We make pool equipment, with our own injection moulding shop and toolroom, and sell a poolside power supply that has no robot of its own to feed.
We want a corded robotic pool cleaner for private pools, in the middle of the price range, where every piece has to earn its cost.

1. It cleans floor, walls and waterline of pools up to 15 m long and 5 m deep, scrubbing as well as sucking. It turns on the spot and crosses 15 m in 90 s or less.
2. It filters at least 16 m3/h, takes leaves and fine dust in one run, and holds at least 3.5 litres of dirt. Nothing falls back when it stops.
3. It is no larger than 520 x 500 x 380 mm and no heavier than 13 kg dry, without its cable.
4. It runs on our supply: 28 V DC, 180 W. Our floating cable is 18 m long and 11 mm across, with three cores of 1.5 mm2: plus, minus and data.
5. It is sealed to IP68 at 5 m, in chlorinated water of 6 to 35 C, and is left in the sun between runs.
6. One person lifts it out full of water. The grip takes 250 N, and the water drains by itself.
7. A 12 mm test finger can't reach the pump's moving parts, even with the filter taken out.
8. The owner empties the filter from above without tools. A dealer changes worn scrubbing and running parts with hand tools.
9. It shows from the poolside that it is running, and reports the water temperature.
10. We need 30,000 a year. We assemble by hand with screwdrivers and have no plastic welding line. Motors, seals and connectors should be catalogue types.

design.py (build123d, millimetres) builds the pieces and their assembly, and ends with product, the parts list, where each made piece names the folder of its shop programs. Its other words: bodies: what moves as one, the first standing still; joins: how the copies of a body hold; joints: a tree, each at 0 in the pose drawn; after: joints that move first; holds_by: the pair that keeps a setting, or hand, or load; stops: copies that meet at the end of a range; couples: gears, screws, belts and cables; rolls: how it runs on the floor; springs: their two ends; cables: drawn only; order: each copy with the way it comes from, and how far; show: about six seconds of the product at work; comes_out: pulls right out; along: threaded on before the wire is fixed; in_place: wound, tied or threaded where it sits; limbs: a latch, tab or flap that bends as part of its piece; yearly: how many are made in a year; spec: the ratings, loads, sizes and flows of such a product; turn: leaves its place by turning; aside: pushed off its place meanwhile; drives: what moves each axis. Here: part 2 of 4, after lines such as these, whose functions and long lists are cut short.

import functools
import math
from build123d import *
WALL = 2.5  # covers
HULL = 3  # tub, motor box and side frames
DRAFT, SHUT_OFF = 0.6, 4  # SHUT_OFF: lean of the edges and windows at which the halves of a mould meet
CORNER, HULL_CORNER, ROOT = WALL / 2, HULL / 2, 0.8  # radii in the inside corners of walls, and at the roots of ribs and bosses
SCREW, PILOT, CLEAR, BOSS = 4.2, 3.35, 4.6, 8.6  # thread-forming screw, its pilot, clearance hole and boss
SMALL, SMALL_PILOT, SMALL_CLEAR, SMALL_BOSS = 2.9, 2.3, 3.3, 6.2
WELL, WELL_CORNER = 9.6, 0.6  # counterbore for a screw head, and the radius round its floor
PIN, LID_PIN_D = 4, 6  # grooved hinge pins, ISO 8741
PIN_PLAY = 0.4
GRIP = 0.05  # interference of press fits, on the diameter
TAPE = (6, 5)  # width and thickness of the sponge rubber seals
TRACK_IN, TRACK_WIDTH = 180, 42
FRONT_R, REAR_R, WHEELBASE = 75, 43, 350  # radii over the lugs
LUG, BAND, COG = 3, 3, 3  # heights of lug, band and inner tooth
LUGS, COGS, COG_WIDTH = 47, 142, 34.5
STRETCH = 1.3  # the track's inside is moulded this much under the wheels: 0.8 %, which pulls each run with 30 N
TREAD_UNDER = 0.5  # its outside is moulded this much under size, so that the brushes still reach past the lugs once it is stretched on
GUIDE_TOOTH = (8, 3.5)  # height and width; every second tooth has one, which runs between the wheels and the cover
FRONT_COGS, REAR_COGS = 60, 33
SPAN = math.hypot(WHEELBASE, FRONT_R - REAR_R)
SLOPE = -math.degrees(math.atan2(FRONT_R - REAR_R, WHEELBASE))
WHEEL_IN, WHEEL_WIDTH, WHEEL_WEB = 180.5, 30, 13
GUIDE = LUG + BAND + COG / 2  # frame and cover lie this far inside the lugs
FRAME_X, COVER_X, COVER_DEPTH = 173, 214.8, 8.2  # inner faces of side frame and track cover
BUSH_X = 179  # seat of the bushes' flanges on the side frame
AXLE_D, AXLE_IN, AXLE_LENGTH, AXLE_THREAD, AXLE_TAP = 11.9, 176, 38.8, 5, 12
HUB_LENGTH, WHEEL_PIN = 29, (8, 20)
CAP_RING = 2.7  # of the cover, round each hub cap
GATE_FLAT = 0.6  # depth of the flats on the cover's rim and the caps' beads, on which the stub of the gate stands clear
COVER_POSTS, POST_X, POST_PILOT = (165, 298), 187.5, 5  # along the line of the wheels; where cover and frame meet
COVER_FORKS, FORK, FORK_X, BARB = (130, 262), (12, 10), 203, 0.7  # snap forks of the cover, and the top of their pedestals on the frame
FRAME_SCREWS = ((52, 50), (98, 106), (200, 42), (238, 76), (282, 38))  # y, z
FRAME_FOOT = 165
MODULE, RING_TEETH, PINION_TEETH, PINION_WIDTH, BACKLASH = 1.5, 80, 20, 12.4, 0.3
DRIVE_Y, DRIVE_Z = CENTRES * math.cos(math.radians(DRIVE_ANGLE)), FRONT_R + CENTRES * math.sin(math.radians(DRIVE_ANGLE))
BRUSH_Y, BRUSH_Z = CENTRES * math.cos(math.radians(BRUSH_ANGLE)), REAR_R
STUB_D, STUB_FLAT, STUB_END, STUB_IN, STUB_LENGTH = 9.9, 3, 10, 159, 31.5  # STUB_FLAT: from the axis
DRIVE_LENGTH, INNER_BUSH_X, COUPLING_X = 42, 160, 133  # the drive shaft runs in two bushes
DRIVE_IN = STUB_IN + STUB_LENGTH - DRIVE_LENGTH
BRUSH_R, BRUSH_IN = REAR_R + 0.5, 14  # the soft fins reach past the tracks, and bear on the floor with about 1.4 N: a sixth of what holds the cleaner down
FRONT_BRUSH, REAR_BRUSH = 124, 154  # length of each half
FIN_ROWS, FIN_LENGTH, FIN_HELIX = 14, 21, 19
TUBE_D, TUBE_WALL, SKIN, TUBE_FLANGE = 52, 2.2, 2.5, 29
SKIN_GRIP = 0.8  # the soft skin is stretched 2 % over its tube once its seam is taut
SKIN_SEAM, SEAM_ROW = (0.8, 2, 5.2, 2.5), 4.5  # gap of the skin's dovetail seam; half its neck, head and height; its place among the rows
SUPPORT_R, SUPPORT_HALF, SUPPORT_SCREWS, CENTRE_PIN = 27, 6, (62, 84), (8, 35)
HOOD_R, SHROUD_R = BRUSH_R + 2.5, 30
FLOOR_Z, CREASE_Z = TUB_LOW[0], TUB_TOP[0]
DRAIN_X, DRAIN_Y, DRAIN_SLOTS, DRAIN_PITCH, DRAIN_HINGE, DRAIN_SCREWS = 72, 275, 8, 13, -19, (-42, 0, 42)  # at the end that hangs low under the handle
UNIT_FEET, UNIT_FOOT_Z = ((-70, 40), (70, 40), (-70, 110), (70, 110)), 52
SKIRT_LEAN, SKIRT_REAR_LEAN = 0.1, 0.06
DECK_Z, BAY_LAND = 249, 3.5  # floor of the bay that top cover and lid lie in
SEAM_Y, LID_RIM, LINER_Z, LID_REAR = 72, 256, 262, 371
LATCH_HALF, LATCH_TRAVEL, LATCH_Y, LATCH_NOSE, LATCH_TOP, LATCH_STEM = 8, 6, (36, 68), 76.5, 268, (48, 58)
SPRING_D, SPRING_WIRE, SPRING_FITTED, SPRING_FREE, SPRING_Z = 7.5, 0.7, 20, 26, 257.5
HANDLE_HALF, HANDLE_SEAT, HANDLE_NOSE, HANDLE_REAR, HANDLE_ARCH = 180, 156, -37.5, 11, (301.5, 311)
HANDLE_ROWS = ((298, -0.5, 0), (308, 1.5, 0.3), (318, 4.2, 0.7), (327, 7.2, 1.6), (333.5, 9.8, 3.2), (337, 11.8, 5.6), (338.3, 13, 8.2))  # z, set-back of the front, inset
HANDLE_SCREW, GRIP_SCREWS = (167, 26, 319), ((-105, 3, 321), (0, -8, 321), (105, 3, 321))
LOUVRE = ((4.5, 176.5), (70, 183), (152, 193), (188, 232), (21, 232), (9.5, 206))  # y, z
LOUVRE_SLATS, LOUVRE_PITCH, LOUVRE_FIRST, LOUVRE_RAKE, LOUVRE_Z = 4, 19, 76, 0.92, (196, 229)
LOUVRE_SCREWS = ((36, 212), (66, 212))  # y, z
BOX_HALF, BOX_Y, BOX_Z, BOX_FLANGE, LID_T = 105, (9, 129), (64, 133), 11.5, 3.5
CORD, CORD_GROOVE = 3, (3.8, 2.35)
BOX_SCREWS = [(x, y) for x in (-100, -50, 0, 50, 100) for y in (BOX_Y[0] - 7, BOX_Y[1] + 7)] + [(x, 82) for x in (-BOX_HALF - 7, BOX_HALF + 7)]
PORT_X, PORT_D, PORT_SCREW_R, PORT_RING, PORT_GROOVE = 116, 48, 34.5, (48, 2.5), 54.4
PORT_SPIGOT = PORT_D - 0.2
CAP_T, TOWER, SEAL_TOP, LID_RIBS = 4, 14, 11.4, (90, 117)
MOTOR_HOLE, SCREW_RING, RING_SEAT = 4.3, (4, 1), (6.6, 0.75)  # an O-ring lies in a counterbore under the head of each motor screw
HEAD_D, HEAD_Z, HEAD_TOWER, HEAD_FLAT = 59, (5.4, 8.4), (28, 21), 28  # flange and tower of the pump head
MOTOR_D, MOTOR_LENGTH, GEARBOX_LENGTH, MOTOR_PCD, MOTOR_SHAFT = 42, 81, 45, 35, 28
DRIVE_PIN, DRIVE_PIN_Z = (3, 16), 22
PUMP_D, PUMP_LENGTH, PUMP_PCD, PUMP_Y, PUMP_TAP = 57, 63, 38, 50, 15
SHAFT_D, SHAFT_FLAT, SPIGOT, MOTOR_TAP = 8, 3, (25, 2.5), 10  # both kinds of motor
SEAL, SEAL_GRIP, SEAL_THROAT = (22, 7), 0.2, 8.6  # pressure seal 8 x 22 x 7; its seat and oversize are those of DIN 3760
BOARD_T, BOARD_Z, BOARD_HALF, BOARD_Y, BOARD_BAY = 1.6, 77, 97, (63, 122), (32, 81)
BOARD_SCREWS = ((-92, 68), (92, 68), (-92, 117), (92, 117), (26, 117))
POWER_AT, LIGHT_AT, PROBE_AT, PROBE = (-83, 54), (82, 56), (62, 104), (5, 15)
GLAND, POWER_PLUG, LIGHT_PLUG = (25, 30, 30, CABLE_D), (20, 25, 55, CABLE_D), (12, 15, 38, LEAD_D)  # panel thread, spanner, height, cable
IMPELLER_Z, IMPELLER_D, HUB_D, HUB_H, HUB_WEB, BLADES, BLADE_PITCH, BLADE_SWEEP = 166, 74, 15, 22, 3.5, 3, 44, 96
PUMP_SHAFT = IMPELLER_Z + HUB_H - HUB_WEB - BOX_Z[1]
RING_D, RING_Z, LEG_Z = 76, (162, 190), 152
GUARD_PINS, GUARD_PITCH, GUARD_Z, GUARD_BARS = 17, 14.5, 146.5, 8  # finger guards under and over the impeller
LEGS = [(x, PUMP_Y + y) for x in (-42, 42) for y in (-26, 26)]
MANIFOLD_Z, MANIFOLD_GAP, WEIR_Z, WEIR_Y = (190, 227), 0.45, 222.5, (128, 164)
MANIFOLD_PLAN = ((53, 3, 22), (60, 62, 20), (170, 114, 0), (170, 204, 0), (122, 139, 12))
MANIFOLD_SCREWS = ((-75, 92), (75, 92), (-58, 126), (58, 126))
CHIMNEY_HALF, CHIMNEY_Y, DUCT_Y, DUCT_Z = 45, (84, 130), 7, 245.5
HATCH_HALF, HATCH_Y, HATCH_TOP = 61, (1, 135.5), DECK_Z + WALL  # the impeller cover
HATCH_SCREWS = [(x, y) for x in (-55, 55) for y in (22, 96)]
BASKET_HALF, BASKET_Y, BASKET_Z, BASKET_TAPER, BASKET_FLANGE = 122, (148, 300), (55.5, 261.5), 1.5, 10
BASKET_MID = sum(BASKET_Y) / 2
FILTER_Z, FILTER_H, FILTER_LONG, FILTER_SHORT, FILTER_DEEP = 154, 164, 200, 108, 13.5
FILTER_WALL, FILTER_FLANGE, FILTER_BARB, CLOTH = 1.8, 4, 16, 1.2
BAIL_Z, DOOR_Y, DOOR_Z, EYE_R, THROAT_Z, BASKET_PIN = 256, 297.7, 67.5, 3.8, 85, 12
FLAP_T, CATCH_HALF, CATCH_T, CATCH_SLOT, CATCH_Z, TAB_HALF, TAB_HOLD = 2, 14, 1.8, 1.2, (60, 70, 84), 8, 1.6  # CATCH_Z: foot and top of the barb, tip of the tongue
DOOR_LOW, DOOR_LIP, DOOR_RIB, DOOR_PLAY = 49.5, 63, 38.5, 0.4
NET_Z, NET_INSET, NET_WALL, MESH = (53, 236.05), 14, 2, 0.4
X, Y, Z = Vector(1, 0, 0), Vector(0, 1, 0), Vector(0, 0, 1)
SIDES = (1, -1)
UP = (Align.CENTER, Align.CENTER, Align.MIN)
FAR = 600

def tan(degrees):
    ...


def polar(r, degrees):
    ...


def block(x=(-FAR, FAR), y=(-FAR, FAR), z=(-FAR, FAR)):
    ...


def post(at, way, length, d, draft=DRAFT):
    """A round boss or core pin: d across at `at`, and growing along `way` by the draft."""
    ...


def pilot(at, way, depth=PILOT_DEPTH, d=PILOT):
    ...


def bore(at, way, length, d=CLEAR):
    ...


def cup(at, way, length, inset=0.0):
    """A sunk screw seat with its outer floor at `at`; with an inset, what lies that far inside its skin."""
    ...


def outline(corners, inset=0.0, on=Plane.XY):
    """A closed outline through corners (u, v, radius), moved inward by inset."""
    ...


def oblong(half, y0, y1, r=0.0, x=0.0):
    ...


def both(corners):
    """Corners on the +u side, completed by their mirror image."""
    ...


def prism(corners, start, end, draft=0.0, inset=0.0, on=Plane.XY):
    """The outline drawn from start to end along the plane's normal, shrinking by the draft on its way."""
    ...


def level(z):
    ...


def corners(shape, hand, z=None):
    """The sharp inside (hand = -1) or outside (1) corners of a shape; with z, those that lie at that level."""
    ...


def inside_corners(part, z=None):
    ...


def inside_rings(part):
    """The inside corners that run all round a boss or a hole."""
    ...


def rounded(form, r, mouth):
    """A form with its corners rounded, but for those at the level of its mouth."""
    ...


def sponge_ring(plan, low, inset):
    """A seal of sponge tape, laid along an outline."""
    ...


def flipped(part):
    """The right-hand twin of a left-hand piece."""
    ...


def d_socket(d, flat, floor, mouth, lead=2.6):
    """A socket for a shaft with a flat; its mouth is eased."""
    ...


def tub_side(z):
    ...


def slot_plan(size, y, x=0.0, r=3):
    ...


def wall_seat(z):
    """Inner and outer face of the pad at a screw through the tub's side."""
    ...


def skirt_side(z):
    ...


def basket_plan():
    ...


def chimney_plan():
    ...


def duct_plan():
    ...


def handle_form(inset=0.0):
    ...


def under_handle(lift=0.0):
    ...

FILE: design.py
def make_handle_base():
    with BuildPart() as base:
        add((handle_form(WALL + 0.3) & under_handle(WALL)) & block(x=(-144, 144)))
        add([cup(at, -Z, 25) for at in GRIP_SCREWS])
        add(under_handle(), mode=Mode.SUBTRACT)
        fillet(inside_rings(base.part), ROOT)
        add([*(cup(at, -Z, 30, WALL) for at in GRIP_SCREWS), *(bore(at, -Z, 4) for at in GRIP_SCREWS)], mode=Mode.SUBTRACT)
        fillet(inside_rings(base.part), WELL_CORNER)
    return base.part


def make_handle_float():
    """Fills the hollow of the handle."""
    with BuildPart() as foam:
        add(handle_form(WALL + 0.3) & prism(oblong(143, -60, 60), HANDLE_ARCH[1] + WALL, HANDLE_ROWS[-2][0] - WALL - 0.3, 2))
        add([post((x, y, z + 20), -Z, 45, WELL + 2 * WALL - 1.35, 1) for x, y, z in GRIP_SCREWS], mode=Mode.SUBTRACT)
        chamfer(corners(foam.part, 1, HANDLE_ARCH[1] + WALL).filter_by(lambda edge: edge.is_closed), ROOT)
    return foam.part


def raked(section):
    """A section (depth under the skirt's skin, y) drawn up along the rake of the slats."""
    low, high = LOUVRE_Z
    face = Face(outline([(skirt_side(low) - deep, y) for deep, y in section], on=level(low)))
    return Solid.extrude(face, Vector(SKIRT_LEAN, LOUVRE_RAKE, 1) * (high - low))


def over_skirt(lift):
    return prism([(skirt_side(100) + lift, 100), (skirt_side(300) + lift, 300), (250, 300), (250, 100)], -300, 100, on=Plane.XZ)


def vane_draft():
    low, high = LOUVRE_Z
    return prism([(skirt_side(z) + u, z + v) for z, u, v in ((low, -12, 0.5), (low, 12, -0.5), (high, 12, 0.5), (high, -12, -0.5))], -300, 100, on=Plane.XZ)


def slat_places():
    return [LOUVRE_FIRST + k * LOUVRE_PITCH for k in range(LOUVRE_SLATS)]


@functools.cache
def make_left_louvre():
    thick = 3.2
    seats = [(wall_seat(z)[1], y, z) for y, z in LOUVRE_SCREWS]
    with BuildPart() as louvre:
        add(prism([(*at, 1.5) for at in LOUVRE], 140, 200, on=Plane.YZ).cut(over_skirt(thick + 0.1)))
        add(block(x=(100, 200)).cut(over_skirt(0.1), *(post(at, X, 20, BOSS) for at in seats)), mode=Mode.SUBTRACT)
        add([raked([(-9, y), (-9, y + 15), (9, y + 15), (9, y)]) for y in slat_places()], mode=Mode.SUBTRACT)
        add([raked([(6, y + 4), (-thick, y + 15.01), (-0.2, y + 15.01), (8, y + 5.2), (8, y + 4)]) & vane_draft() for y in slat_places()])  # vanes throw the water aft
        add([pilot(at, X, 10.8) for at in seats], mode=Mode.SUBTRACT)
    return louvre.part


def make_right_louvre():
    return flipped(make_left_louvre())


# ---------------------------------------------------------------- tracks, wheels and gears

def teardrop(inset, z=0.0):
    """The line that runs inset inside the tips of the lugs; the front wheel is at the origin and the rear one on +x."""
    a, b, turn, rear = FRONT_R - inset, REAR_R - inset, 90 + SLOPE, Vector(SPAN, 0)
    front_arc = Edge.make_three_point_arc(polar(a, turn), polar(a, 180), polar(a, -turn))
    rear_arc = Edge.make_three_point_arc(rear + polar(b, -turn), rear + polar(b, 0), rear + polar(b, turn))
    return level(z) * Wire([front_arc, Edge.make_line(front_arc @ 1, rear_arc @ 0), rear_arc, Edge.make_line(rear_arc @ 1, front_arc @ 0)])


def drop(inset, start, end, draft=0.0):
    return Solid.make_loft([teardrop(inset, start), teardrop(inset + abs(end - start) * tan(draft), end)], True)


def along_track(count):
    """Even places on the middle of the band, from its foremost point; +x of each looks outward."""
    a, b, turn = FRONT_R - LUG - BAND / 2, REAR_R - LUG - BAND / 2, 90 + SLOPE
    front, rear, places = a * math.radians(180 - turn), b * math.radians(turn), []
    half = front + WHEELBASE + rear
    for k in range(count):
        run = 2 * half * min(k, count - k) / count
        if run < front:
            angle = 180 - math.degrees(run / a)
            spot = polar(a, angle)
        elif run < front + WHEELBASE:
            angle, spot = turn, polar(a, turn) + polar(run - front, SLOPE)
        else:
            angle = math.degrees((half - run) / b)
            spot = Vector(SPAN, 0) + polar(b, angle)
        hand = 1 if 2 * k <= count else -1
        places.append(Location((spot.X, hand * spot.Y, 0), hand * angle))
    return places


def make_track():
    inside, tip, (high, wide) = BAND / 2 + STRETCH, BAND / 2 + LUG - TREAD_UNDER, GUIDE_TOOTH
    with BuildPart() as track:
        add(drop(LUG + TREAD_UNDER, 0, TRACK_WIDTH))
        add(drop(LUG + BAND + STRETCH, 0, TRACK_WIDTH), mode=Mode.SUBTRACT)
        with BuildSketch():
            with Locations(*along_track(LUGS)):
                Polygon((-TREAD_UNDER, -4), (tip, -1.6), (tip, 1.6), (-TREAD_UNDER, 4), align=None)
        extrude(amount=TRACK_WIDTH)
        with BuildSketch():
            with Locations(*along_track(COGS)):
                Polygon((-STRETCH, 1.9), (-inside - COG, 0.9), (-inside - COG, -0.9), (-STRETCH, -1.9), align=None)
        extrude(amount=COG_WIDTH)
        with BuildSketch(level(COG_WIDTH)):
            with Locations(*along_track(COGS)[::2]):
                Polygon((-STRETCH, 3), (-inside - high, 1.2), (-inside - high, -1.2), (-STRETCH, -3), align=None)
        extrude(amount=-wide)
    return track.part


def cogged(r, count, z, inset):
    """The rim of a wheel, with a groove for the track's teeth on +x."""
    tip, root = r - LUG - BAND - inset, r - LUG - BAND - COG - 0.3 - inset
    edges = []
    for k in range(count):
        at = lambda radius, side, step=0: polar(radius, 360 * (k + step) / count + math.degrees(side / radius))
        corners = [at(tip, -2.35 - inset), at(root, -1.5 - inset), at(root, 1.5 + inset), at(tip, 2.35 + inset)]
        edges += [Edge.make_line(a, b) for a, b in zip(corners, corners[1:])]
        edges.append(Edge.make_three_point_arc(corners[-1], at(tip, 0, 0.5), at(tip, -2.35 - inset, 1)))
    return level(z) * Wire(edges)


def involute(teeth, root, tip, thicker, z):
    """A spur outline of 20 degrees with a tooth on +x; each flank is an arc through three points of its involute."""
    pitch = MODULE * teeth / 2
    base = pitch * math.cos(math.radians(20))
    roll = lambda r: math.degrees(math.sqrt(max(r * r / base ** 2 - 1, 0)) - math.acos(min(base / r, 1)))
    half = lambda r: 90 / teeth + math.degrees(thicker / 2 / pitch) + roll(pitch) - roll(r)
    start, edges = max(root, base), []
    for k in range(teeth):
        at = lambda r, side, step=0: polar(r, 360 * (k + step) / teeth + side * half(r))
        flank = [start, (start + tip) / 2, tip]
        rise, fall = [at(r, -1) for r in flank], [at(r, 1) for r in flank[::-1]]
        gap = [fall[-1], *([at(root, 1), at(root, -1, 1)] if root < start else []), at(start, -1, 1)]
        edges += [Edge.make_three_point_arc(*rise), Edge.make_line(rise[-1], fall[0]), Edge.make_three_point_arc(*fall), *(Edge.make_line(a, b) for a, b in zip(gap, gap[1:]))]
    return level(z) * Wire(edges)


def wheel_rim(r, count):
    return Solid.make_loft([cogged(r, count, z, (z - WHEEL_WIDTH / 2) * tan(DRAFT)) for z in (0, WHEEL_WIDTH)], True)


def wheel_spokes(r, count, top):
    return [Rot(Z=360 * k / count) * prism([(8, -1), (r, -1), (r, 1), (8, 1)], WHEEL_WEB + 1, top, DRAFT) for k in range(count)]


def make_front_wheel():
    pitch, inside = MODULE * RING_TEETH / 2, FRONT_R - LUG - BAND - COG - 3
    ease = WHEEL_WEB * tan(DRAFT)
    with BuildPart() as wheel:
        add(wheel_rim(FRONT_R, FRONT_COGS))
        ring = [involute(RING_TEETH, pitch - 0.8 * MODULE + e, pitch + 1.3 * MODULE + e, BACKLASH / 2 + 2.4 * e, z) for z, e in ((0, ease), (WHEEL_WEB, 0))]
        add([Solid.make_loft(ring, True), post((0, 0, WHEEL_WEB + WALL), Z, WHEEL_WIDTH, 2 * inside - 1, 1.5)], mode=Mode.SUBTRACT)
        add([post((0, 0, 0), Z, WHEEL_WEB + 1, 19), post((0, 0, HUB_LENGTH), -Z, HUB_LENGTH - WHEEL_WEB - 1, 19)])
        fillet(inside_corners(wheel.part, WHEEL_WEB + WALL) + inside_corners(wheel.part, WHEEL_WEB).filter_by(lambda edge: math.hypot((edge @ 0).X, (edge @ 0).Y) < pitch / 2), CORNER)
        add(wheel_spokes(inside + 1, 6, HUB_LENGTH - 2))
        seats = [bore((0, 0, z), way, 8, 14 - GRIP) for z, way in ((0, Z), (HUB_LENGTH, -Z))]  # flanged bushes 12 x 14
        add([*seats, *(post((0, 0, HUB_LENGTH / 2), way, 7, 13) for way in (Z, -Z))], mode=Mode.SUBTRACT)
        with BuildSketch(level(WHEEL_WEB)):
            with PolarLocations(36, 6, 30):
                Circle(9)
        extrude(amount=WALL, mode=Mode.SUBTRACT)
    return wheel.part


def stub_socket(floor, mouth, lead=2.6):
    return d_socket(STUB_D - GRIP, STUB_FLAT - GRIP / 2, floor, mouth, lead)


def make_rear_wheel():
    """It sits on its stub shaft, and its outer hub runs on the pin of the track cover."""
    inside, journal = REAR_R - LUG - BAND - COG - 3, WHEEL_WIDTH - WHEEL_PIN[1] / 2 - 1
    with BuildPart() as wheel:
        add(wheel_rim(REAR_R, REAR_COGS))
        add([post((0, 0, WHEEL_WEB), -Z, WHEEL_WEB, 2 * inside - 1, 3), post((0, 0, WHEEL_WEB + WALL), Z, WHEEL_WIDTH, 2 * inside - 1, 1.5)], mode=Mode.SUBTRACT)
        add([post((0, 0, 0), Z, WHEEL_WEB + 1, 15.3, 1), post((0, 0, WHEEL_WIDTH), -Z, WHEEL_WIDTH - WHEEL_WEB - 1, 13.3, 1)])
        fillet(inside_corners(wheel.part, WHEEL_WEB + WALL), CORNER)
        add([Rot(Z=60 * k) * prism([(6.5, -1), (inside + 1, -1), (inside + 1, 1), (6.5, 1)], WHEEL_WEB + 1, 2, DRAFT) for k in range(6)])
        fillet(inside_corners(wheel.part).filter_by(lambda edge: math.hypot((edge @ 0).X, (edge @ 0).Y) < inside + 1 and (edge @ 0.5).Z > 3), ROOT)
        add([stub_socket(STUB_END, 0), post((0, 0, journal), Z, WHEEL_WIDTH, WHEEL_PIN[0] + 0.25), post((0, 0, journal), -Z, journal - STUB_END, WHEEL_PIN[0] - 0.4, -2)], mode=Mode.SUBTRACT)
    return wheel.part


def make_pinion():
    pitch, half = MODULE * PINION_TEETH / 2, PINION_WIDTH / 2
    with BuildPart() as pinion:
        add(Solid.extrude(Face(involute(PINION_TEETH, pitch - 1.25 * MODULE, pitch + MODULE, -BACKLASH / 2, 0)), Z * PINION_WIDTH))
        for way in (Z, -Z):
            floor = Z * half + way * 1.3
            add(post(floor, way, half, 21, 1).cut(post(floor, way, half, 15.4, -1)), mode=Mode.SUBTRACT)
        add(stub_socket(PINION_WIDTH, 0, 1), mode=Mode.SUBTRACT)
    return pinion.part


def flatted_shaft(length):
    with BuildPart() as shaft:
        Cylinder(STUB_D / 2, length, align=UP)
        chamfer(shaft.edges().filter_by(GeomType.CIRCLE), 0.5)
        add([block((STUB_FLAT, STUB_D), z=ends) for ends in ((0, STUB_END), (length - STUB_END, length))], mode=Mode.SUBTRACT)
    return shaft.part


def make_stub_shaft():
    return flatted_shaft(STUB_LENGTH)


def make_drive_shaft():
    return flatted_shaft(DRIVE_LENGTH)


def make_wheel_axle():
    with BuildPart() as axle:
        Cylinder(AXLE_D / 2, AXLE_LENGTH, align=UP)
        chamfer(axle.edges().filter_by(GeomType.CIRCLE), 0.5)
        core = AXLE_THREAD - 0.8
        for z, way in ((0, Z), (AXLE_LENGTH, -Z)):
            tip = Solid.make_cone(core / 2, 0, core / 2 / tan(70), Plane(Z * z + way * (AXLE_TAP + 3), z_dir=way))
            add([bore(Z * z, way, AXLE_TAP, AXLE_THREAD), bore(Z * z, way, AXLE_TAP + 3, core), tip], mode=Mode.SUBTRACT)
    return axle.part


COUPLING_LENGTH, COUPLING_FLOOR = DRIVE_IN + STUB_END - COUPLING_X, PORT_X + MOTOR_SHAFT + 0.5 - COUPLING_X


def make_coupling():
    """Its slot takes the motor's cross pin (15 MPa at peak torque), its socket the flat of the drive shaft; its play takes up their offset."""
    socket, half, slot = COUPLING_LENGTH - STUB_END, DRIVE_PIN[0] / 2 + 0.1, PORT_X + DRIVE_PIN_Z + DRIVE_PIN[0] - COUPLING_X
    with BuildPart() as sleeve:
        add(post((0, 0, COUPLING_LENGTH), -Z, COUPLING_LENGTH, 15.9, -DRAFT))
        add([post((0, 0, COUPLING_FLOOR), -Z, COUPLING_FLOOR, SHAFT_D + 0.3, 1), pilot((0, 0, socket), -Z, socket - COUPLING_FLOOR, 6)], mode=Mode.SUBTRACT)
        add([prism(both([(half + 0.7, 0), (half + 0.1, 1.5), (half, slot)]), -10, 10, on=Plane.XZ), d_socket(STUB_D + 0.3, STUB_FLAT + 0.15, socket, COUPLING_LENGTH, 2.1)], mode=Mode.SUBTRACT)
    return sleeve.part


def track_plane(s, x):
    return Plane((s * x, 0, FRONT_R), (0, WHEELBASE, REAR_R - FRONT_R), (s, 0, 0))


def frame_bushes():
    return [(DRIVE_Y, DRIVE_Z), (BRUSH_Y, BRUSH_Z), (WHEELBASE, REAR_R)]


def frame_cups(inset=0.0):
    return [cup((FRAME_FOOT, y, z), X, FRAME_X + HULL - FRAME_FOOT, inset) for y, z in FRAME_SCREWS]


def cover_posts():
    return [track_plane(1, POST_X + POST_PILOT).from_local_coords((u, 0)) for u in COVER_POSTS]


def pedestals(inset=0.0):
    """Hollow from behind; the cover's forks snap through their tops."""
    foot = FRAME_X if inset else FRAME_X + 1
    return [track_plane(1, 0) * post((u, 0, FORK_X - inset), -Z, FORK_X - inset - foot, 23 - 2 * inset, 1) for u in COVER_FORKS]


@functools.cache
def make_left_side_frame():
    on, rim = track_plane(1, 0), TRACK_IN - 0.5
    brush, shroud = Vector(FRAME_X + 1, BRUSH_Y, BRUSH_Z), FRAME_X + 1 - (BRUSH_IN + FRONT_BRUSH + 3)
    posts = cover_posts()
    with BuildPart() as frame:
        add(on * drop(GUIDE, rim, FRAME_X, 3))
        tube = post((rim, BRUSH_Y, BRUSH_Z), -X, shroud + rim - brush.X, 2 * SHROUD_R + 1, -1)  # shroud of the brush's hub
        root = tube.fuse(bore((FRAME_X, BRUSH_Y, BRUSH_Z), X, 1, 2 * SHROUD_R + 8))
        add([tube, root.fillet(HULL_CORNER, inside_corners(root).sort_by(Axis.X)[:1]) & on * drop(GUIDE, rim, FRAME_X - 2, 3)])
        add([on * rounded(drop(GUIDE + HULL, rim, FRAME_X + HULL, 3), HULL_CORNER, rim), post((rim, BRUSH_Y, BRUSH_Z), -X, rim - FRAME_X - HULL, 2 * (SHROUD_R - WALL), -1), post(brush - X, -X, shroud, 2 * SHROUD_R - 6.4)], mode=Mode.SUBTRACT)
        add([bore((STUB_IN + STUB_END + 0.5, y, z), X, BUSH_X - STUB_IN - STUB_END - 0.5, 17.5) for y, z in frame_bushes()] + [bore((FRAME_X, 0, FRONT_R), X, BUSH_X - FRAME_X, 19)])
        add([*frame_cups(), *pedestals(), post((INNER_BUSH_X, DRIVE_Y, DRIVE_Z), X, FRAME_X - INNER_BUSH_X + 1, 17.6), *(post(at, -X, at.X - FRAME_X - 1, 13.4) for at in posts)])
        fillet(inside_rings(frame.part), ROOT)
        holes = [bore((INNER_BUSH_X, y, z), X, 30, 12 - GRIP) for y, z in frame_bushes()]  # flanged bushes 10 x 12
        holes += [bore((AXLE_IN, 0, FRONT_R), X, 5, AXLE_D + 0.1), bore((170, 0, FRONT_R), X, 10, AXLE_THREAD + 0.5)]
        holes += [bore((FRAME_FOOT, y, z), X, 4) for y, z in FRAME_SCREWS]
        holes += [pilot(at, -X, depth, d) for at in posts for depth, d in ((POST_PILOT, BOSS + 0.45), (at.X - FRAME_X, CLEAR + 0.4))]
        holes += [on * prism(slot_plan([size + 0.3 for size in FORK], 0, u, 0), FORK_X - WALL, FORK_X) for u in COVER_FORKS]
        add([*frame_cups(WALL), *pedestals(WALL)], mode=Mode.SUBTRACT)
        fillet(inside_rings(frame.part), WELL_CORNER)
        add(holes, mode=Mode.SUBTRACT)
    return frame.part


def make_right_side_frame():
    return flipped(make_left_side_frame())


def cap_radius(r):
    return r - GUIDE - CAP_RING


def cap_wells():
    return [(Vector(u, 0), cap_radius(r)) for u, r in ((0, FRONT_R), (SPAN, REAR_R))]


def cap_places():
    """The four lugs of each well, with the well's radius; +x of each looks outward."""
    return [(Pos(at) * Rot(Z=45 + 90 * k), r) for at, r in cap_wells() for k in range(4)]


def cap_sectors(section, span):
    """Four sectors of a section (distance from the well's wall, z) in each well."""
    sector = lambda r: Solid.revolve(Face(outline([(r + u, z) for u, z in section], on=Plane.XZ)), math.degrees(span / r), Axis.Z)
    return [place * Rot(Z=-math.degrees(span / r) / 2) * sector(r) for place, r in cap_places()]


def cap_windows():
    """Under the lugs of the wells."""
    low, high, half = -0.5, 3.95, 6.5
    lean = (high - low) * tan(SHUT_OFF)
    sectors = cap_sectors([(-2.4 - lean, low), (0.3 + lean, low), (0.3, high), (-2.4, high)], 3 * half)
    ends = prism(both([(half + lean, low), (half, high)]), 0, FRONT_R, on=Plane.YZ)
    return [sector & (place * ends) for sector, (place, _) in zip(sectors, cap_places())]


def fork_arm(u, s):
    """A hand prises it out of its pedestal with about 35 N."""
    (wide, across), root, catch = FORK, COVER_DEPTH - WALL + 0.5, FORK_X - WALL - COVER_X
    out, barb = across / 2, across / 2 + 0.15 + BARB
    side = [(out - 2.5, root), (barb + 0.3, root), (barb + 0.2, 0), (out, 0), (out, catch), (barb, catch - 0.7), (barb, catch - 1.2), (out - 0.8, catch - 4.5), (out - 2.1, catch - 4.5)]
    return prism([(s * v, z) for v, z in side], u - wide, u + wide, on=Plane.YZ) & prism(slot_plan((wide + 0.4, 30), 0, u, 0), root, catch - 5, DRAFT)


def make_track_cover():
    """The same piece serves both sides. The axle's screw and two forks hold it, and its pin carries the rear wheel."""
    wells, posts, length = cap_wells(), [(u, 0, POST_X - COVER_X) for u in COVER_POSTS], COVER_X + COVER_DEPTH - WALL - POST_X
    with BuildPart() as cover:
        add(drop(GUIDE, 0, COVER_DEPTH, 1))
        fillet(cover.edges().group_by(Axis.Z)[-1], 1.2)
        flat = FRONT_R - GUIDE - GATE_FLAT
        add(prism([(flat, 0), (FRONT_R, 0), (FRONT_R, COVER_DEPTH), (flat - COVER_DEPTH * tan(1), COVER_DEPTH)], -30, 30, on=Plane.YZ), mode=Mode.SUBTRACT)
        add(drop(GUIDE + WALL, 0, COVER_DEPTH - WALL, 1).cut(*(post(at, Z, COVER_DEPTH, 2 * r + 7) for at, r in wells)), mode=Mode.SUBTRACT)
        fillet(inside_corners(cover.part, COVER_DEPTH - WALL), CORNER)
        add([post(at, Z, length + 1, BOSS) for at in posts] + [bore((0, 0, -3.8), Z, 4, 18)])
        add([post(at + Z * 1.8, Z, COVER_DEPTH, 2 * r + 0.2, 1) for at, r in wells], mode=Mode.SUBTRACT)
        add(cap_sectors([(1, 3.9), (-0.4, 3.9), (-0.4, 4.8), (0.1, 7), (1, 7)], 12))  # lugs that a hub cap snaps behind
        add(cap_windows(), mode=Mode.SUBTRACT)
        (rear, r), top = wells[1], COVER_DEPTH - WALL
        ribs = [Pos(rear) * Rot(Z=60 * k) * prism([(5.5, -0.8), (r - 3, -0.8), (r - 3, 0.8), (5.5, 0.8)], 1, top, DRAFT) for k in range(6)]
        add([*ribs, *(post(rear, way, high, 15, -1) for way, high in ((Z, top), (-Z, 3.8))), *(fork_arm(u, s) for u in COVER_FORKS for s in SIDES)])
        add(bore(rear - Z * 4, Z, 12, WHEEL_PIN[0] - GRIP), mode=Mode.SUBTRACT)
        add([bore((0, 0, 0), -Z, 5, AXLE_D + 0.1), bore((0, 0, -1), Z, 5, AXLE_THREAD + 0.5), *(pilot(at, Z, length, CLEAR + 0.4) for at in posts)], mode=Mode.SUBTRACT)
    return cover.part


def hub_cap(r):
    r, top = cap_radius(r) - 0.7, COVER_DEPTH + 0.2
    with BuildPart() as cap:
        with BuildSketch(Plane.XZ):
            with BuildLine():
                Polyline((0, top - 2), (r - 1.5, top - 2), (r - 1.4, 1.9), (r + 0.2, 1.9), (r + 0.7, 3.2), (r + 0.7, 3.8), (r + 0.05, 3.8), (r, top - 0.8), (r - 0.8, top), (0, top), close=True)
            make_face()
        revolve(axis=Axis.Z)
        fillet(inside_corners(cap.part, top - 2), 1)
        add(block((r + 0.7 - GATE_FLAT, FAR)), mode=Mode.SUBTRACT)
    return cap.part


def make_front_hub_cap():
    return hub_cap(FRONT_R)


def make_rear_hub_cap():
    return hub_cap(REAR_R)


# ---------------------------------------------------------------- brushes: z runs outward from the inner end of the skin

def tube_cone(start, end, grow=0.0):
    return post((0, 0, start), Z, end - start, TUBE_D + 2 * grow - 2 * start * tan(DRAFT), -DRAFT)


def skin_tabs(width):
    return [Rot(Z=90 * k) * block((TUBE_D / 2 + 0.1, TUBE_FLANGE + 1), (-width / 2, width / 2), (-WALL, 0)) for k in range(4)]


def skin_seam(count, step, twist, hand):
    """Runs between two rows of fins, with a dovetail beside each fin: a worn skin is peeled open and changed in place."""
    (gap, neck, head, high), r = SKIN_SEAM, TUBE_D / 2
    slant = math.degrees(math.atan2(r * math.radians(twist), step))
    half = step / 2 / math.cos(math.radians(slant))
    line = Wire.make_polygon(both([(half, 0), (half - 3, -high), (neck, -high), (head, high)]), close=False)
    cut = Plane((r - 4, 0, step / 2), Z, X) * Rot(Z=-hand * slant) * Solid.extrude(Face(line.offset_2d(gap / 2)), Z * (4 + SKIN + 0.5))
    joint = Rot(Z=-hand * twist / 2) * bore((r - 4, 0, 0), X, 4 + SKIN + 0.5, 2.5)
    places = [Pos(Z * k * step) * Rot(Z=hand * k * twist + SEAM_ROW * 360 / FIN_ROWS) for k in range(count + 1)]
    return [place * joint for place in places] + [place * cut for place in places[:-1]]


def brush_skin(length, hand):
    count = round(length / FIN_LENGTH)
    step = length / count
    twist = math.degrees(step * tan(FIN_HELIX) / BRUSH_R)
    root, fins = TUBE_D / 2 - 1.5, []
    for k in range(count):
        faces = [Plane((r, 0, (k + 0.5) * step), Z, X) * Rot(Z=-hand * math.degrees(math.atan(tan(FIN_HELIX) * r / BRUSH_R))) * outline(oblong(step / 2 - 0.6, -t, t)) for r, t in ((root, 0.8), (BRUSH_R - 0.2, 0.5))]
        fin = Solid.make_loft(faces, True)
        fins += [Rot(Z=hand * k * twist + 360 * row / FIN_ROWS) * fin for row in range(FIN_ROWS)]
    with BuildPart() as skin:
        add(tube_cone(0, length, SKIN))
        add(fins + [tab & tube_cone(-WALL, 1, SKIN) for tab in skin_tabs(10)])
        add(tube_cone(-WALL, length, -SKIN_GRIP), mode=Mode.SUBTRACT)
        add(skin_seam(count, step, twist, hand), mode=Mode.SUBTRACT)
    return skin.part


def make_left_front_brush():
    return brush_skin(FRONT_BRUSH, 1)


def make_right_front_brush():
    return brush_skin(FRONT_BRUSH, -1)


def make_left_rear_brush():
    return brush_skin(REAR_BRUSH, 1)


def make_right_rear_brush():
    return brush_skin(REAR_BRUSH, -1)


HUB_END = STUB_IN + STUB_END - BRUSH_IN


def tube_room(length):
    """The inside of a brush tube, and of its hub up to the socket."""
    room = tube_cone(-WALL, length - WALL, -TUBE_WALL)
    socket = HUB_END - STUB_END
    if length < socket:
        return room.fuse(post((0, 0, socket), -Z, socket - length + 4, 9))
    return room.cut(post((0, 0, socket - 1.5), Z, STUB_END + 3, 15))


def brush_tube(length):
    with BuildPart() as tube:
        add([tube_cone(-WALL, length), bore((0, 0, -WALL), Z, WALL, 2 * TUBE_FLANGE), post((0, 0, HUB_END), -Z, HUB_END - length + 1, 15)])
        floods = [bore(polar(16, 45 + 90 * k) + Z * (length - 4), Z, 5, 9) for k in range(4)]
        add([tube_room(length), stub_socket(HUB_END - STUB_END, HUB_END), *skin_tabs(10.3), *floods], mode=Mode.SUBTRACT)
    return tube.part


def make_front_brush_tube():
    return brush_tube(FRONT_BRUSH)


def make_rear_brush_tube():
    return brush_tube(REAR_BRUSH)


def make_brush_end_cap():
    """Its acetal hub runs on the centre pin, 2.5 clear of the support: the side frame alone sets the brush's place."""
    face, hub, length = -2 * WALL, SUPPORT_HALF + 2.5 - BRUSH_IN, 10
    with BuildPart() as cap:
        add([bore((0, 0, face), Z, WALL, 2 * TUBE_FLANGE), tube_cone(-WALL, 7, GRIP / 2 - TUBE_WALL).cut(post((0, 0, -WALL), Z, 10, TUBE_D - 9)), bore((0, 0, hub), Z, length, 14)])
        add([bore((0, 0, hub), Z, length, CENTRE_PIN[0] + 0.3), *(bore(polar(14.5, 45 + 90 * k) + Z * face, Z, WALL, 8) for k in range(4))], mode=Mode.SUBTRACT)
    return cap.part


def make_brush_support():
    """x runs from the brush's axis toward the tub, y upward."""
    floor = FLOOR_Z - BRUSH_Z
    foot = [(24, floor - 4), (SUPPORT_SCREWS[1] + 7, floor - 4), (SUPPORT_SCREWS[1] + 7, floor), (24, floor)]
    with BuildPart() as support:
        add([bore((0, 0, -SUPPORT_HALF), Z, 2 * SUPPORT_HALF, 2 * SUPPORT_R), prism(foot, -SUPPORT_HALF, SUPPORT_HALF), prism([(10, floor - 1), (49, floor - 1), (43, 12), (10, 24)], -1.5, 1.5)])
        add([post(way * 1.5, way, SUPPORT_HALF, 2 * SUPPORT_R - 6, 1).cut(post(way * 1.5, way, SUPPORT_HALF, 14, -1)) for way in (Z, -Z)], mode=Mode.SUBTRACT)
        add([bore((0, 0, -SUPPORT_HALF), Z, 2 * SUPPORT_HALF, CENTRE_PIN[0] - GRIP), *(bore((u, floor, 0), -Y, 4) for u in SUPPORT_SCREWS)], mode=Mode.SUBTRACT)
    return support.part


def drain_flap_plan():
    return oblong(DRAIN_SLOTS * DRAIN_PITCH / 2 + 3, DRAIN_HINGE - 6, 17, 4)


def make_drain_flap():
    """Sucked shut under water, it falls open when the cleaner is lifted out."""
    with BuildPart() as flap:
        add(prism(drain_flap_plan(), 0, FLAP_T))
        add([bore((x, DRAIN_HINGE, 0), Z, FLAP_T, SMALL_CLEAR) for x in DRAIN_SCREWS], mode=Mode.SUBTRACT)
    return flap.part


# ---------------------------------------------------------------- sealed motor unit

def box_plan():
    return oblong(BOX_HALF, *BOX_Y, 6)

def box_form(inset=0.0):
    (front, rear), (low, top) = BOX_Y, BOX_Z
    lean = (top - low) * tan(DRAFT)
    side = prism([(front + lean, low, 12), (rear - lean, low, 12), (rear, top + inset), (front, top + inset)], -200, 200, 0, inset, Plane.YZ)
    form = (side & prism(both([(BOX_HALF - lean - inset, low), (BOX_HALF - inset, top)]), -200, 200, on=Plane.XZ)).solid()
    return form.fillet(6 - inset, [e for e in form.edges() if abs(e.center().X) > 50 and e.center().Z < top - 1])


def port_screws(s, x=PORT_X):
    return [Vector(s * x, DRIVE_Y + p.X, DRIVE_Z + p.Y) for p in (polar(PORT_SCREW_R, 45 + 90 * k) for k in range(4))]


def port_holes(s):
    return [post((s * (BOX_HALF - 6), DRIVE_Y, DRIVE_Z), X * s, 17, PORT_D - 0.3), *(pilot(at, X * -s, 10.5) for at in port_screws(s))]


def cord_line(offset, z):
    return outline(box_plan(), -1 - offset, level(z))


def make_motor_box():
    (low, top), (wide, deep) = BOX_Z, CORD_GROOVE
    with BuildPart() as box:
        add([box_form(), prism(box_plan(), top - deep - 1.8, top, inset=-BOX_FLANGE)])
        fillet(inside_corners(box.part), HULL_CORNER)
        add([prism(oblong(1, BOX_Y[0] + 14, BOX_Y[1] - 14, 0, x), low + 1, low - 8, DRAFT) for x in range(-70, 71, 35)])  # ribs against the water's pressure
        fillet(inside_corners(box.part, low), ROOT)
        add([post((x, y, top - 13.5), Z, 11, BOSS - 0.6) for x, y in BOX_SCREWS] + [post((x, y, UNIT_FOOT_Z), Z, low - UNIT_FOOT_Z + 1, BOSS) for x, y in UNIT_FEET])
        for s in SIDES:
            add([post((s * PORT_X, DRIVE_Y, DRIVE_Z), X * -s, 14, PORT_D + 7.6), *(post(at, X * -s, 15, BOSS - 0.6) for at in port_screws(s))])
        add(box_form(HULL), mode=Mode.SUBTRACT)
        add([post((x, y, BOARD_Z), -Z, BOARD_Z - low - 2, SMALL_BOSS) for x, y in BOARD_SCREWS])
        groove = Solid.extrude(Face(cord_line(wide / 2, top), [cord_line(-wide / 2, top)]), Z * -deep)
        holes = [pilot((x, y, top), -Z) for x, y in BOX_SCREWS] + [pilot((x, y, UNIT_FOOT_Z), Z, 12) for x, y in UNIT_FEET]
        add([groove, *holes, *port_holes(1), *port_holes(-1), *(pilot((x, y, BOARD_Z), -Z, 10, SMALL_PILOT) for x, y in BOARD_SCREWS)], mode=Mode.SUBTRACT)
    return box.part


def make_lid_seal():
    """An O-ring, laid in the groove of the box."""
    path = cord_line(0, BOX_Z[1] - CORD_GROOVE[1] + CORD / 2)
    with BuildPart() as ring:
        with BuildSketch(Plane(path @ 0, z_dir=path % 0)):
            Circle(CORD / 2)
        sweep(path=path)
    return ring.part


def motor_screws(pcd):
    return [polar(pcd / 2, 90 * k) for k in range(4)]


def seal_seat(depth, top):
    """Corners (r, z) of the seats of the motor's spigot and of the shaft seals, with a lead-in of 10 degrees; z = 0 is the motor's face."""
    r, spigot, step, lead_in = SEAL[0] / 2, SPIGOT[0] / 2 + 0.1, SPIGOT[1] + 0.1, 1.7
    return [(spigot + 0.15, 0), (spigot, step), (r + lead_in * tan(10), step), (r, step + lead_in), (r, depth), (SEAL_THROAT / 2, depth), (SEAL_THROAT / 2, top)]


def ring_seats(pcd, top):
    return [bore(at + Z * top, -Z, RING_SEAT[1], RING_SEAT[0]) for at in motor_screws(pcd)]


def make_pump_head():
    """Carries the pump motor and two shaft seals with grease between them, and leads the motor's heat into the pump's water; the motor's face is bedded on it in thermal paste."""
    (low, top), (tower, high), spigot, edge = HEAD_Z, HEAD_TOWER, PORT_SPIGOT / 2, 0.5
    outside = [(tower / 2 - edge, high), (tower / 2, high - edge), (tower / 2, top), (HEAD_D / 2, top), (HEAD_D / 2, low), (spigot, low), (spigot, edge), (spigot - edge, 0)]
    with BuildPart() as head:
        add(turned(*seal_seat(SEAL_TOP + SEAL[1], high), *outside))
        add([*(bore(at, Z, top, MOTOR_HOLE) for at in motor_screws(PUMP_PCD)), *ring_seats(PUMP_PCD, top), block(y=(-HEAD_FLAT, -HEAD_D))], mode=Mode.SUBTRACT)
    return head.part


def make_motor_lid():
    low = BOX_Z[1]
    top, pump = low + LID_T, Pos(0, PUMP_Y, low)
    with BuildPart() as lid:
        add(prism(box_plan(), low, top, inset=-BOX_FLANGE))
        add(prism(box_plan(), low + 1, low - 3, 0, HULL + 0.3).cut(prism(oblong(BOX_HALF - 5.3, BOX_Y[0] + 5.3, BOX_Y[1] - 5.3, 1), low + 1, low - 3)))  # pilot
        ring = bore((0, 0, 1), Z, HEAD_Z[0] - 1, HEAD_D).cut(bore((0, 0, 0), Z, HEAD_Z[0], PORT_GROOVE))  # round the pump head's O-ring
        key = prism(oblong(7, -HEAD_FLAT - 0.1 - WALL, -HEAD_FLAT - 0.1), 1, HEAD_Z[1], DRAFT)  # at its flat
        add([pump * ring, pump * key, post((*PROBE_AT, top + 14), -Z, 15, PROBE[0] + 4), *(post((x, y, LEG_Z), -Z, LEG_Z - top + 1, BOSS) for x, y in LEGS)])
        ribs = [oblong(1.1, BOX_Y[0] + 2, BOX_Y[1] - 2, 0, s * x) for s in SIDES for x in (LEGS[-1][0], BOX_HALF + 0.5)] + [oblong(BOX_HALF + 0.5, y - 1.1, y + 1.1) for y in LID_RIBS]
        add([prism(rib, top - 1, top + 9, DRAFT) for rib in ribs])
        fillet(inside_corners(lid.part, top).filter_by(lambda edge: (edge @ 0.5 - Vector(0, PUMP_Y, top)).length > PORT_GROOVE / 2 + 0.5), ROOT)
        holes = [pump * bore((0, 0, 0), Z, LID_T, PORT_D), *(bore((x, y, low), Z, LID_T) for x, y in BOX_SCREWS)] + [pilot((x, y, LEG_Z), -Z, 15) for x, y in LEGS]
        holes += [bore((*POWER_AT, low), Z, LID_T, POWER_PLUG[0] + 0.2), bore((*LIGHT_AT, low), Z, LID_T, LIGHT_PLUG[0] + 0.2), pilot((*PROBE_AT, low), Z, PROBE[1], PROBE[0] + 0.4)]
        add(holes, mode=Mode.SUBTRACT)
    return lid.part


def make_drive_cap():
    """Carries a gear motor and its shaft seal, and shuts a port of the box."""
    half, cord = PORT_SCREW_R / math.sqrt(2) + 5.6, PORT_RING[1]
    with BuildPart() as cap:
        with BuildSketch():
            RectangleRounded(2 * half, 2 * half, 5.6)
        extrude(amount=CAP_T)
        add([post((0, 0, TOWER), -Z, TOWER - 1, SEAL[0] + 5.4), *(post(at + Z * TOWER, -Z, TOWER - 1, 9.6) for at in motor_screws(MOTOR_PCD))])
        add(post((0, 0, 0), -Z, 4, PORT_SPIGOT, -2).cut(bore((0, 0, 0), -Z, 4, MOTOR_D + 1)))
        groove = bore((0, 0, 0), Z, 0.76 * cord, PORT_GROOVE).cut(bore((0, 0, 0), Z, cord, PORT_SPIGOT))
        add([groove, turned((0, 0), *seal_seat(SEAL_TOP, TOWER), (0, TOWER)), *(bore(polar(PORT_SCREW_R, 45 + 90 * k), Z, CAP_T) for k in range(4))], mode=Mode.SUBTRACT)
        add([*(pilot(at, Z, TOWER, MOTOR_HOLE + 0.3) for at in motor_screws(MOTOR_PCD)), *ring_seats(MOTOR_PCD, TOWER)], mode=Mode.SUBTRACT)
    return cap.part


def motor_case(d, length, pcd, seams):
    """A bought motor; z = 0 is its face."""
    with BuildPart() as case:
        add(bore((0, 0, -length), Z, length, d))
        chamfer(case.edges().filter_by(GeomType.CIRCLE), 1)
        add(bore((0, 0, 0), Z, SPIGOT[1], SPIGOT[0]))
        add([bore((0, 0, -z), -Z, 1, d + 1).cut(bore((0, 0, -z), -Z, 1, d - 1)) for z in seams], mode=Mode.SUBTRACT)
        add([bore((0, 0, -20), Z, 25, SHAFT_D + 0.06), *(bore(at, -Z, MOTOR_TAP, 4) for at in motor_screws(pcd))], mode=Mode.SUBTRACT)
    return case.part


def motor_shaft(length, *cuts):
    with BuildPart() as shaft:
        add(bore((0, 0, -19.9), Z, length + 19.9, SHAFT_D))
        chamfer(shaft.edges().filter_by(GeomType.CIRCLE), 0.7)
        add(list(cuts), mode=Mode.SUBTRACT)
    return shaft.part


def make_drive_motor():
    return motor_case(MOTOR_D, MOTOR_LENGTH, MOTOR_PCD, (6, GEARBOX_LENGTH, MOTOR_LENGTH - 9))


def make_drive_motor_shaft():
    return motor_shaft(MOTOR_SHAFT, bore((0, -SHAFT_D, DRIVE_PIN_Z), Y, 2 * SHAFT_D, DRIVE_PIN[0]))


def make_pump_motor():
    return motor_case(PUMP_D, PUMP_LENGTH, PUMP_PCD, (12, PUMP_LENGTH - 14))


def make_pump_motor_shaft():
    return motor_shaft(PUMP_SHAFT, block((SHAFT_FLAT, SHAFT_D), z=(PUMP_SHAFT - HUB_H + HUB_WEB, PUMP_SHAFT)), bore((0, 0, PUMP_SHAFT), -Z, PUMP_TAP, 4))


def board_plan():
    (front, rear), (half, bay_rear) = BOARD_Y, BOARD_BAY
    return both([(half, bay_rear, 4), (half, front, 3), (BOARD_HALF, front, 3), (BOARD_HALF, rear, 3)])


def make_main_board():
    with BuildPart() as board:
        add(prism(board_plan(), 0, BOARD_T))
        add([bore((x, y, 0), Z, BOARD_T, 3.2) for x, y in BOARD_SCREWS], mode=Mode.SUBTRACT)
    return board.part


def make_desiccant():
    with BuildPart() as sachet:
        Box(46, 32, 6.5, align=UP)
        fillet(sachet.edges(), 2.5)
    return sachet.part


def make_temperature_probe():
    with BuildPart() as probe:
        Cylinder(PROBE[0] / 2, PROBE[1], align=UP)
    return probe.part


def blade_height(share):
    return 2.4 + share * BLADE_PITCH * BLADE_SWEEP / 360


def blade_plane(share):
    """Leans by the draft of the blade's two edges."""
    return Plane(Rot(Z=-share * BLADE_SWEEP) * Rot(X=2 - 4 * share) * Plane.XZ.location)


def blade_section(share):
    """A radial cut through a blade; the blade climbs against the turning."""
    z, root, tip = blade_height(share), HUB_D / 2, IMPELLER_D / 2
    corners = [(root - 2, 0), (root, 0), (root + (z - 1.7) * tan(1.5), z - 1.7), (tip, z - 1), (tip, z + 1), (root - 2, z + 1.7)]
    return outline(corners, on=blade_plane(share))


def make_impeller():
    """At 2800 rpm it takes about 0.28 N m, and drives about 18 m3/h against 6 kPa."""
    blade = Solid.make_loft([blade_section(k / 6) for k in range(7)])
    with BuildPart() as impeller:
        add([post((0, 0, HUB_H), -Z, HUB_H, HUB_D - 1, 1), *(Rot(Z=360 * k / BLADES) * blade for k in range(BLADES))])
        socket = post((0, 0, HUB_H - HUB_WEB), -Z, HUB_H - HUB_WEB, SHAFT_D + 0.05, 0.7) & prism([(-9, 0), (SHAFT_FLAT + 0.25, 0), (SHAFT_FLAT + 0.02, HUB_H - HUB_WEB), (-9, HUB_H - HUB_WEB)], -9, 9, on=Plane.XZ)
        add([socket, bore((0, 0, HUB_H), -Z, HUB_WEB, 4.3)], mode=Mode.SUBTRACT)
    return impeller.part


def make_shroud():
    """Its pins, 8 apart, keep a hand in the basket's opening from the impeller."""
    (low, top), r = RING_Z, RING_D / 2
    ease = (top - low) * tan(DRAFT)
    with BuildPart() as shroud:
        with BuildSketch(Plane((0, PUMP_Y, 0), X, -Y)):
            Polygon((r + ease + 1.4, low), (r + 3.2, low), (r + 3.2 - ease, top), (r, top), (r + ease, low + 2.5), align=None)
        revolve(axis=Axis((0, PUMP_Y, 0), Z))
        pins = [Vector(0, PUMP_Y, low) + polar(r + 3.3, 90 + GUARD_PITCH * (k - GUARD_PINS // 2)) for k in range(GUARD_PINS)]
        add([post(at, way, length, 3, -DRAFT) for at in pins for way, length in ((Z, 8), (-Z, low - GUARD_Z))])
        for x, y in LEGS:
            reach, angle = math.hypot(x, y - PUMP_Y), math.degrees(math.atan2(y - PUMP_Y, x))
            add([post((x, y, low), way, abs(z - low), 10.2, -DRAFT) for way, z in ((Z, top), (-Z, LEG_Z))])
            add(Pos(0, PUMP_Y) * Rot(Z=angle) * prism([(r + 2, -1.3), (reach, -1.3), (reach, 1.3), (r + 2, 1.3)], low, top, DRAFT))
            add([post((x, y, (LEG_Z + top) / 2), way, (top - LEG_Z) / 2, CLEAR) for way in (Z, -Z)], mode=Mode.SUBTRACT)
    return shroud.part


def manifold_form(inset=0.0):
    low, top = MANIFOLD_Z
    return prism(both(MANIFOLD_PLAN), top, low + inset, DRAFT, inset)


def manifold_ends(inset=0.0):
    low, top = MANIFOLD_Z
    return prism(both([(tub_side(z) - HULL - MANIFOLD_GAP - inset, z) for z in (low, top + WALL)]), -300, 100, on=Plane.XZ)


def manifold_bore():
    return bore((0, PUMP_Y, MANIFOLD_Z[0]), Z, WALL, RING_D)


def weir_notch():
    return prism(oblong(200, *WEIR_Y), WEIR_Z, MANIFOLD_Z[1] + 1, -3)


def make_manifold():
    """Two notches let 0.6 l/s out at the louvres. The other 4.4 l/s leave by the lid's grille of 2980 mm2, and press the tracks on with 6.5 N, or 9 N as the jets contract."""
    low = MANIFOLD_Z[0]
    with BuildPart() as tray:
        add(manifold_form() & manifold_ends())
        weirs = block(z=(low, FAR)).cut(manifold_ends(WALL), weir_notch())
        add(manifold_form(WALL).cut(weirs, *(post((x, y, low + 14), -Z, 13, BOSS) for x, y in MANIFOLD_SCREWS)), mode=Mode.SUBTRACT)
        fillet(inside_corners(tray.part, low + WALL), CORNER)
        add([manifold_bore(), *(bore((x, y, low), Z, WALL) for x, y in LEGS), *(pilot((x, y, low + 14), -Z, 12) for x, y in MANIFOLD_SCREWS)], mode=Mode.SUBTRACT)
    return tray.part


def manifold_cups(inset=0.0):
    return [cup((x, y, MANIFOLD_Z[0] + 14), Z, MANIFOLD_Z[1] - MANIFOLD_Z[0] - 14 + WALL, inset) for x, y in MANIFOLD_SCREWS]


def make_manifold_cover():
    """Its duct stands over the impeller, which comes out through it."""
    low = MANIFOLD_Z[1]
    with BuildPart() as cover:
        add(prism(both(MANIFOLD_PLAN), low, low + WALL) & manifold_ends())
        add([prism(duct_plan(), low + 1, DUCT_Z, DRAFT), *manifold_cups()])
        fillet(inside_corners(cover.part), CORNER)
        add([prism(duct_plan(), low, DUCT_Z, DRAFT, 2.2), *manifold_cups(WALL), *(bore((x, y, MANIFOLD_Z[0] + 14), Z, 4) for x, y in MANIFOLD_SCREWS)], mode=Mode.SUBTRACT)
    return cover.part


def chimney_room(inset=2.2):
    return prism(chimney_plan(), DECK_Z, LINER_Z, DRAFT, inset)


def make_impeller_cover():
    """Under the top cover, on four screws. It guides the latch, seats its spring, and has bars 8 apart in its chimney."""
    top, seat, pitch = LINER_Z - 0.3, LATCH_Y[0] - SPRING_FITTED, 2 * (CHIMNEY_HALF - 1.5) / (GUARD_BARS + 1)
    with BuildPart() as cover:
        add([prism(oblong(HATCH_HALF, *HATCH_Y, 4), DECK_Z, HATCH_TOP), prism(chimney_plan(), DECK_Z + 1, top, DRAFT)])
        fillet(inside_corners(cover.part, HATCH_TOP), CORNER)
        add([prism(oblong(1.1, LATCH_Y[0] - LATCH_TRAVEL - 2, LATCH_Y[1] - 1.5, 0, s * (LATCH_HALF + 1.3)), DECK_Z + 1, HATCH_TOP + 7, DRAFT) for s in SIDES])
        add(prism(both([(HATCH_HALF - 2, seat - WALL), (HATCH_HALF - 2, seat), (6.2, seat), (6.2, seat + 7), (4, seat + 7), (4, seat)]), DECK_Z + 1, SPRING_Z + 5, DRAFT))
        fillet(inside_corners(cover.part), ROOT)
        bars = [prism(oblong(0.8, *CHIMNEY_Y, 0, pitch * (k - (GUARD_BARS - 1) / 2)), top, top - 7, DRAFT) for k in range(GUARD_BARS)]
        add([chimney_room().cut(*bars), *(bore((x, y, DECK_Z), Z, WALL) for x, y in HATCH_SCREWS)], mode=Mode.SUBTRACT)
    return cover.part


def make_duct_seal():
    return sponge_ring(duct_plan(), DECK_Z - TAPE[1], -1.9)


# ---------------------------------------------------------------- filter basket

def basket_form(inset=0.0):
    return prism(basket_plan(), BASKET_Z[1], BASKET_Z[0], BASKET_TAPER, inset)


def basket_lean(z):
    return (BASKET_Z[1] - z) * tan(BASKET_TAPER)


def basket_walls():
    """The outward way, the distance from the middle and the window's width of each wall."""
    return [(way, (BASKET_Y[1] - BASKET_MID), FILTER_LONG) for way in (-Y, Y)] + [(way, BASKET_HALF, FILTER_SHORT) for way in (X, -X)]


def filter_plane(way, reach):
    return Plane(Vector(0, BASKET_MID, FILTER_Z) + way * (reach - basket_lean(FILTER_Z)), Z.cross(way), way - Z * tan(BASKET_TAPER))


def window(way, reach, corners, depth=0.0):
    """Cut level through a leaning wall."""
    return prism(corners, -depth - WALL - 3, 3 - depth, on=Plane(filter_plane(way, reach).origin, Z.cross(way), way))


def basket_windows(way, reach, width):
    holes = [window(way, reach, oblong(width / 2, -FILTER_H / 2, FILTER_H / 2 + 0.05, 3))]
    if way.X:
        holes.append(bore((way.X * (reach - WALL - 0.7), BASKET_MID, BAIL_Z), way, 4, PIN + PIN_PLAY))
    return holes


def basket_front(z):
    return BASKET_Y[0] + basket_lean(z)


def catch_barb():
    """Stands in the window of the door's tongue; the water's pressure pushes it further in."""
    (low, top, _), out = CATCH_Z, DOOR_PLAY + TAB_HOLD
    side = [(basket_front(low + 1) + 1, low + 1), (basket_front(low + 1), low + 1), (basket_front(top) - out, top - 1), (basket_front(top) - out, top), (basket_front(top) + 1, top)]
    return prism(side, -TAB_HALF, TAB_HALF, on=Plane.YZ)


EYE_X = BASKET_HALF - basket_lean(DOOR_LIP)  # the basket's side, at the hinge of its door


def door_holes(d):
    return [bore((s * (EYE_X + DOOR_PLAY + WALL - BASKET_PIN - 0.5), DOOR_Y, DOOR_Z), X * s, 16, d) for s in SIDES]


def hinge_lugs():
    side = [(DOOR_Y - 8, DOOR_Z - EYE_R), (DOOR_Y + EYE_R, DOOR_Z - EYE_R, EYE_R - 0.1), (DOOR_Y + EYE_R, DOOR_Z + EYE_R, EYE_R - 0.1), (DOOR_Y - 8, DOOR_Z + EYE_R)]
    return [prism(side, s * (EYE_X - BASKET_PIN), s * (EYE_X - 0.3), on=Plane.YZ) for s in SIDES]


def make_basket():
    with BuildPart() as basket:
        add([basket_form() & block(z=(0, DECK_Z)), prism(basket_plan(), DECK_Z, DECK_Z + HULL, inset=-BASKET_FLANGE), prism(basket_plan(), DECK_Z + HULL, BASKET_Z[1], DRAFT)])
        fillet(inside_corners(basket.part, DECK_Z), CORNER)
        fillet(inside_corners(basket.part, DECK_Z + HULL), ROOT)  # inside the handle
        add([catch_barb(), *hinge_lugs()])
        add([basket_form(WALL), *door_holes(PIN - GRIP), *(hole for wall in basket_walls() for hole in basket_windows(*wall))], mode=Mode.SUBTRACT)
    return basket.part


def filter_room(width):
    return prism(oblong(width / 2 - 2, 2 - FILTER_H / 2, FILTER_H / 2 - 2, 1), -FILTER_DEEP, 0, DRAFT)


def filter_cells(width):
    """Number and pitch of the fields between a panel's ribs."""
    count = round(width / 50)
    return count, (width - 4) / count


def filter_barbs(width):
    count, pitch = filter_cells(width)
    return [s * pitch * (count - 1) / 2 for s in SIDES]


def barb_slots(width):
    """Through the flange, behind each barb."""
    high = FILTER_H / 2 - 0.2
    side = [(high, 0.1), (high + 1, 0.1), (high + 1.3, -FILTER_DEEP), (high - 0.25, -FILTER_DEEP)]
    return [prism([(s * v, z) for v, z in side], x - FILTER_BARB / 2, x + FILTER_BARB / 2, on=Plane.YZ) for x in filter_barbs(width) for s in SIDES]


def filter_frame(width):
    """Snaps into a window from inside, so that the water presses its flange on the wall; at 6 kPa its ribs bear 19 MPa. z = 0 is the basket's outer face."""
    half, high, (count, pitch) = width / 2 - 0.2, FILTER_H / 2 - 0.2, filter_cells(width)
    plan, seat = oblong(half, -high, high, 3), -WALL - FILTER_WALL
    barb = [(high - 1.6, 0), (high, 0), (high, 0.1), (high + 0.8, 0.1), (high + 0.8, 0.4), (high - 0.3, 2.2), (high - 1.5, 2.2)]
    with BuildPart() as frame:
        add([prism(plan, -WALL, 0), prism(plan, seat, -WALL, inset=-FILTER_FLANGE), prism(plan, seat, -FILTER_DEEP, DRAFT)])
        add([filter_room(width), *barb_slots(width)], mode=Mode.SUBTRACT)
        rib = both([(1.2, 0), (0.8, CLOTH - FILTER_DEEP)])
        add([Pos(X * pitch * (k - count / 2)) * prism(rib, 1 - high, high - 1, on=Plane.XZ) for k in range(1, count)] + [block((1 - half, half - 1), (-1.5, 1.5), (-FILTER_WALL, 0))])
        add([prism([(s * v, z) for v, z in barb], x - FILTER_BARB / 2, x + FILTER_BARB / 2, on=Plane.YZ) for s in SIDES for x in filter_barbs(width)])
    return frame.part


def pleats(width):
    """Five pleats in each field; a rib stands in every fifth."""
    (count, pitch), deep = filter_cells(width), CLOTH - FILTER_DEEP
    fold = [(pitch * (k / 10 - count / 2) + dx, -FILTER_WALL if k % 2 else deep) for k in range(10 * count + 1) for dx in ((0,) if k % 10 else (-1, 1))]
    with BuildPart() as cloth:
        add(prism(fold + [(x, z - CLOTH) for x, z in fold[::-1]], 2 - FILTER_H / 2, FILTER_H / 2 - 2, on=Plane.XZ) & filter_room(width))
    return cloth.part


def make_long_filter_frame():
    return filter_frame(FILTER_LONG)


def make_short_filter_frame():
    return filter_frame(FILTER_SHORT)


def make_long_filter_cloth():
    return pleats(FILTER_LONG)


def make_short_filter_cloth():
    return pleats(FILTER_SHORT)


def net_form(inset=0.0, span=NET_Z):
    return prism(basket_plan(), span[1], span[0], BASKET_TAPER, NET_INSET + basket_lean(span[1]) + inset)


def net_windows(way, reach, width):
    count, high = round(width / 60), (NET_Z[1] - NET_Z[0]) / 2
    spots = [(width * (k + 0.5 - count / 2) / count, v * (high - 14) / 2 + sum(NET_Z) / 2 - FILTER_Z) for k in range(count) for v in SIDES]
    return [window(way, reach, oblong(width / count / 2 - 4, v - high / 2 + 10, v + high / 2 - 10, 3, u), NET_INSET) for u, v in spots]


def make_net_basket():
    """The coarse layer; it hangs inside the four fine filters."""
    top = NET_Z[1]
    with BuildPart() as net:
        add([net_form(), prism(basket_plan(), top, top + NET_WALL, inset=NET_INSET - 4.6)])
        fillet(inside_corners(net.part, top), ROOT)
        add([net_form(NET_WALL, (NET_Z[0], top + NET_WALL)), *(hole for wall in basket_walls() for hole in net_windows(*wall))], mode=Mode.SUBTRACT)
    return net.part
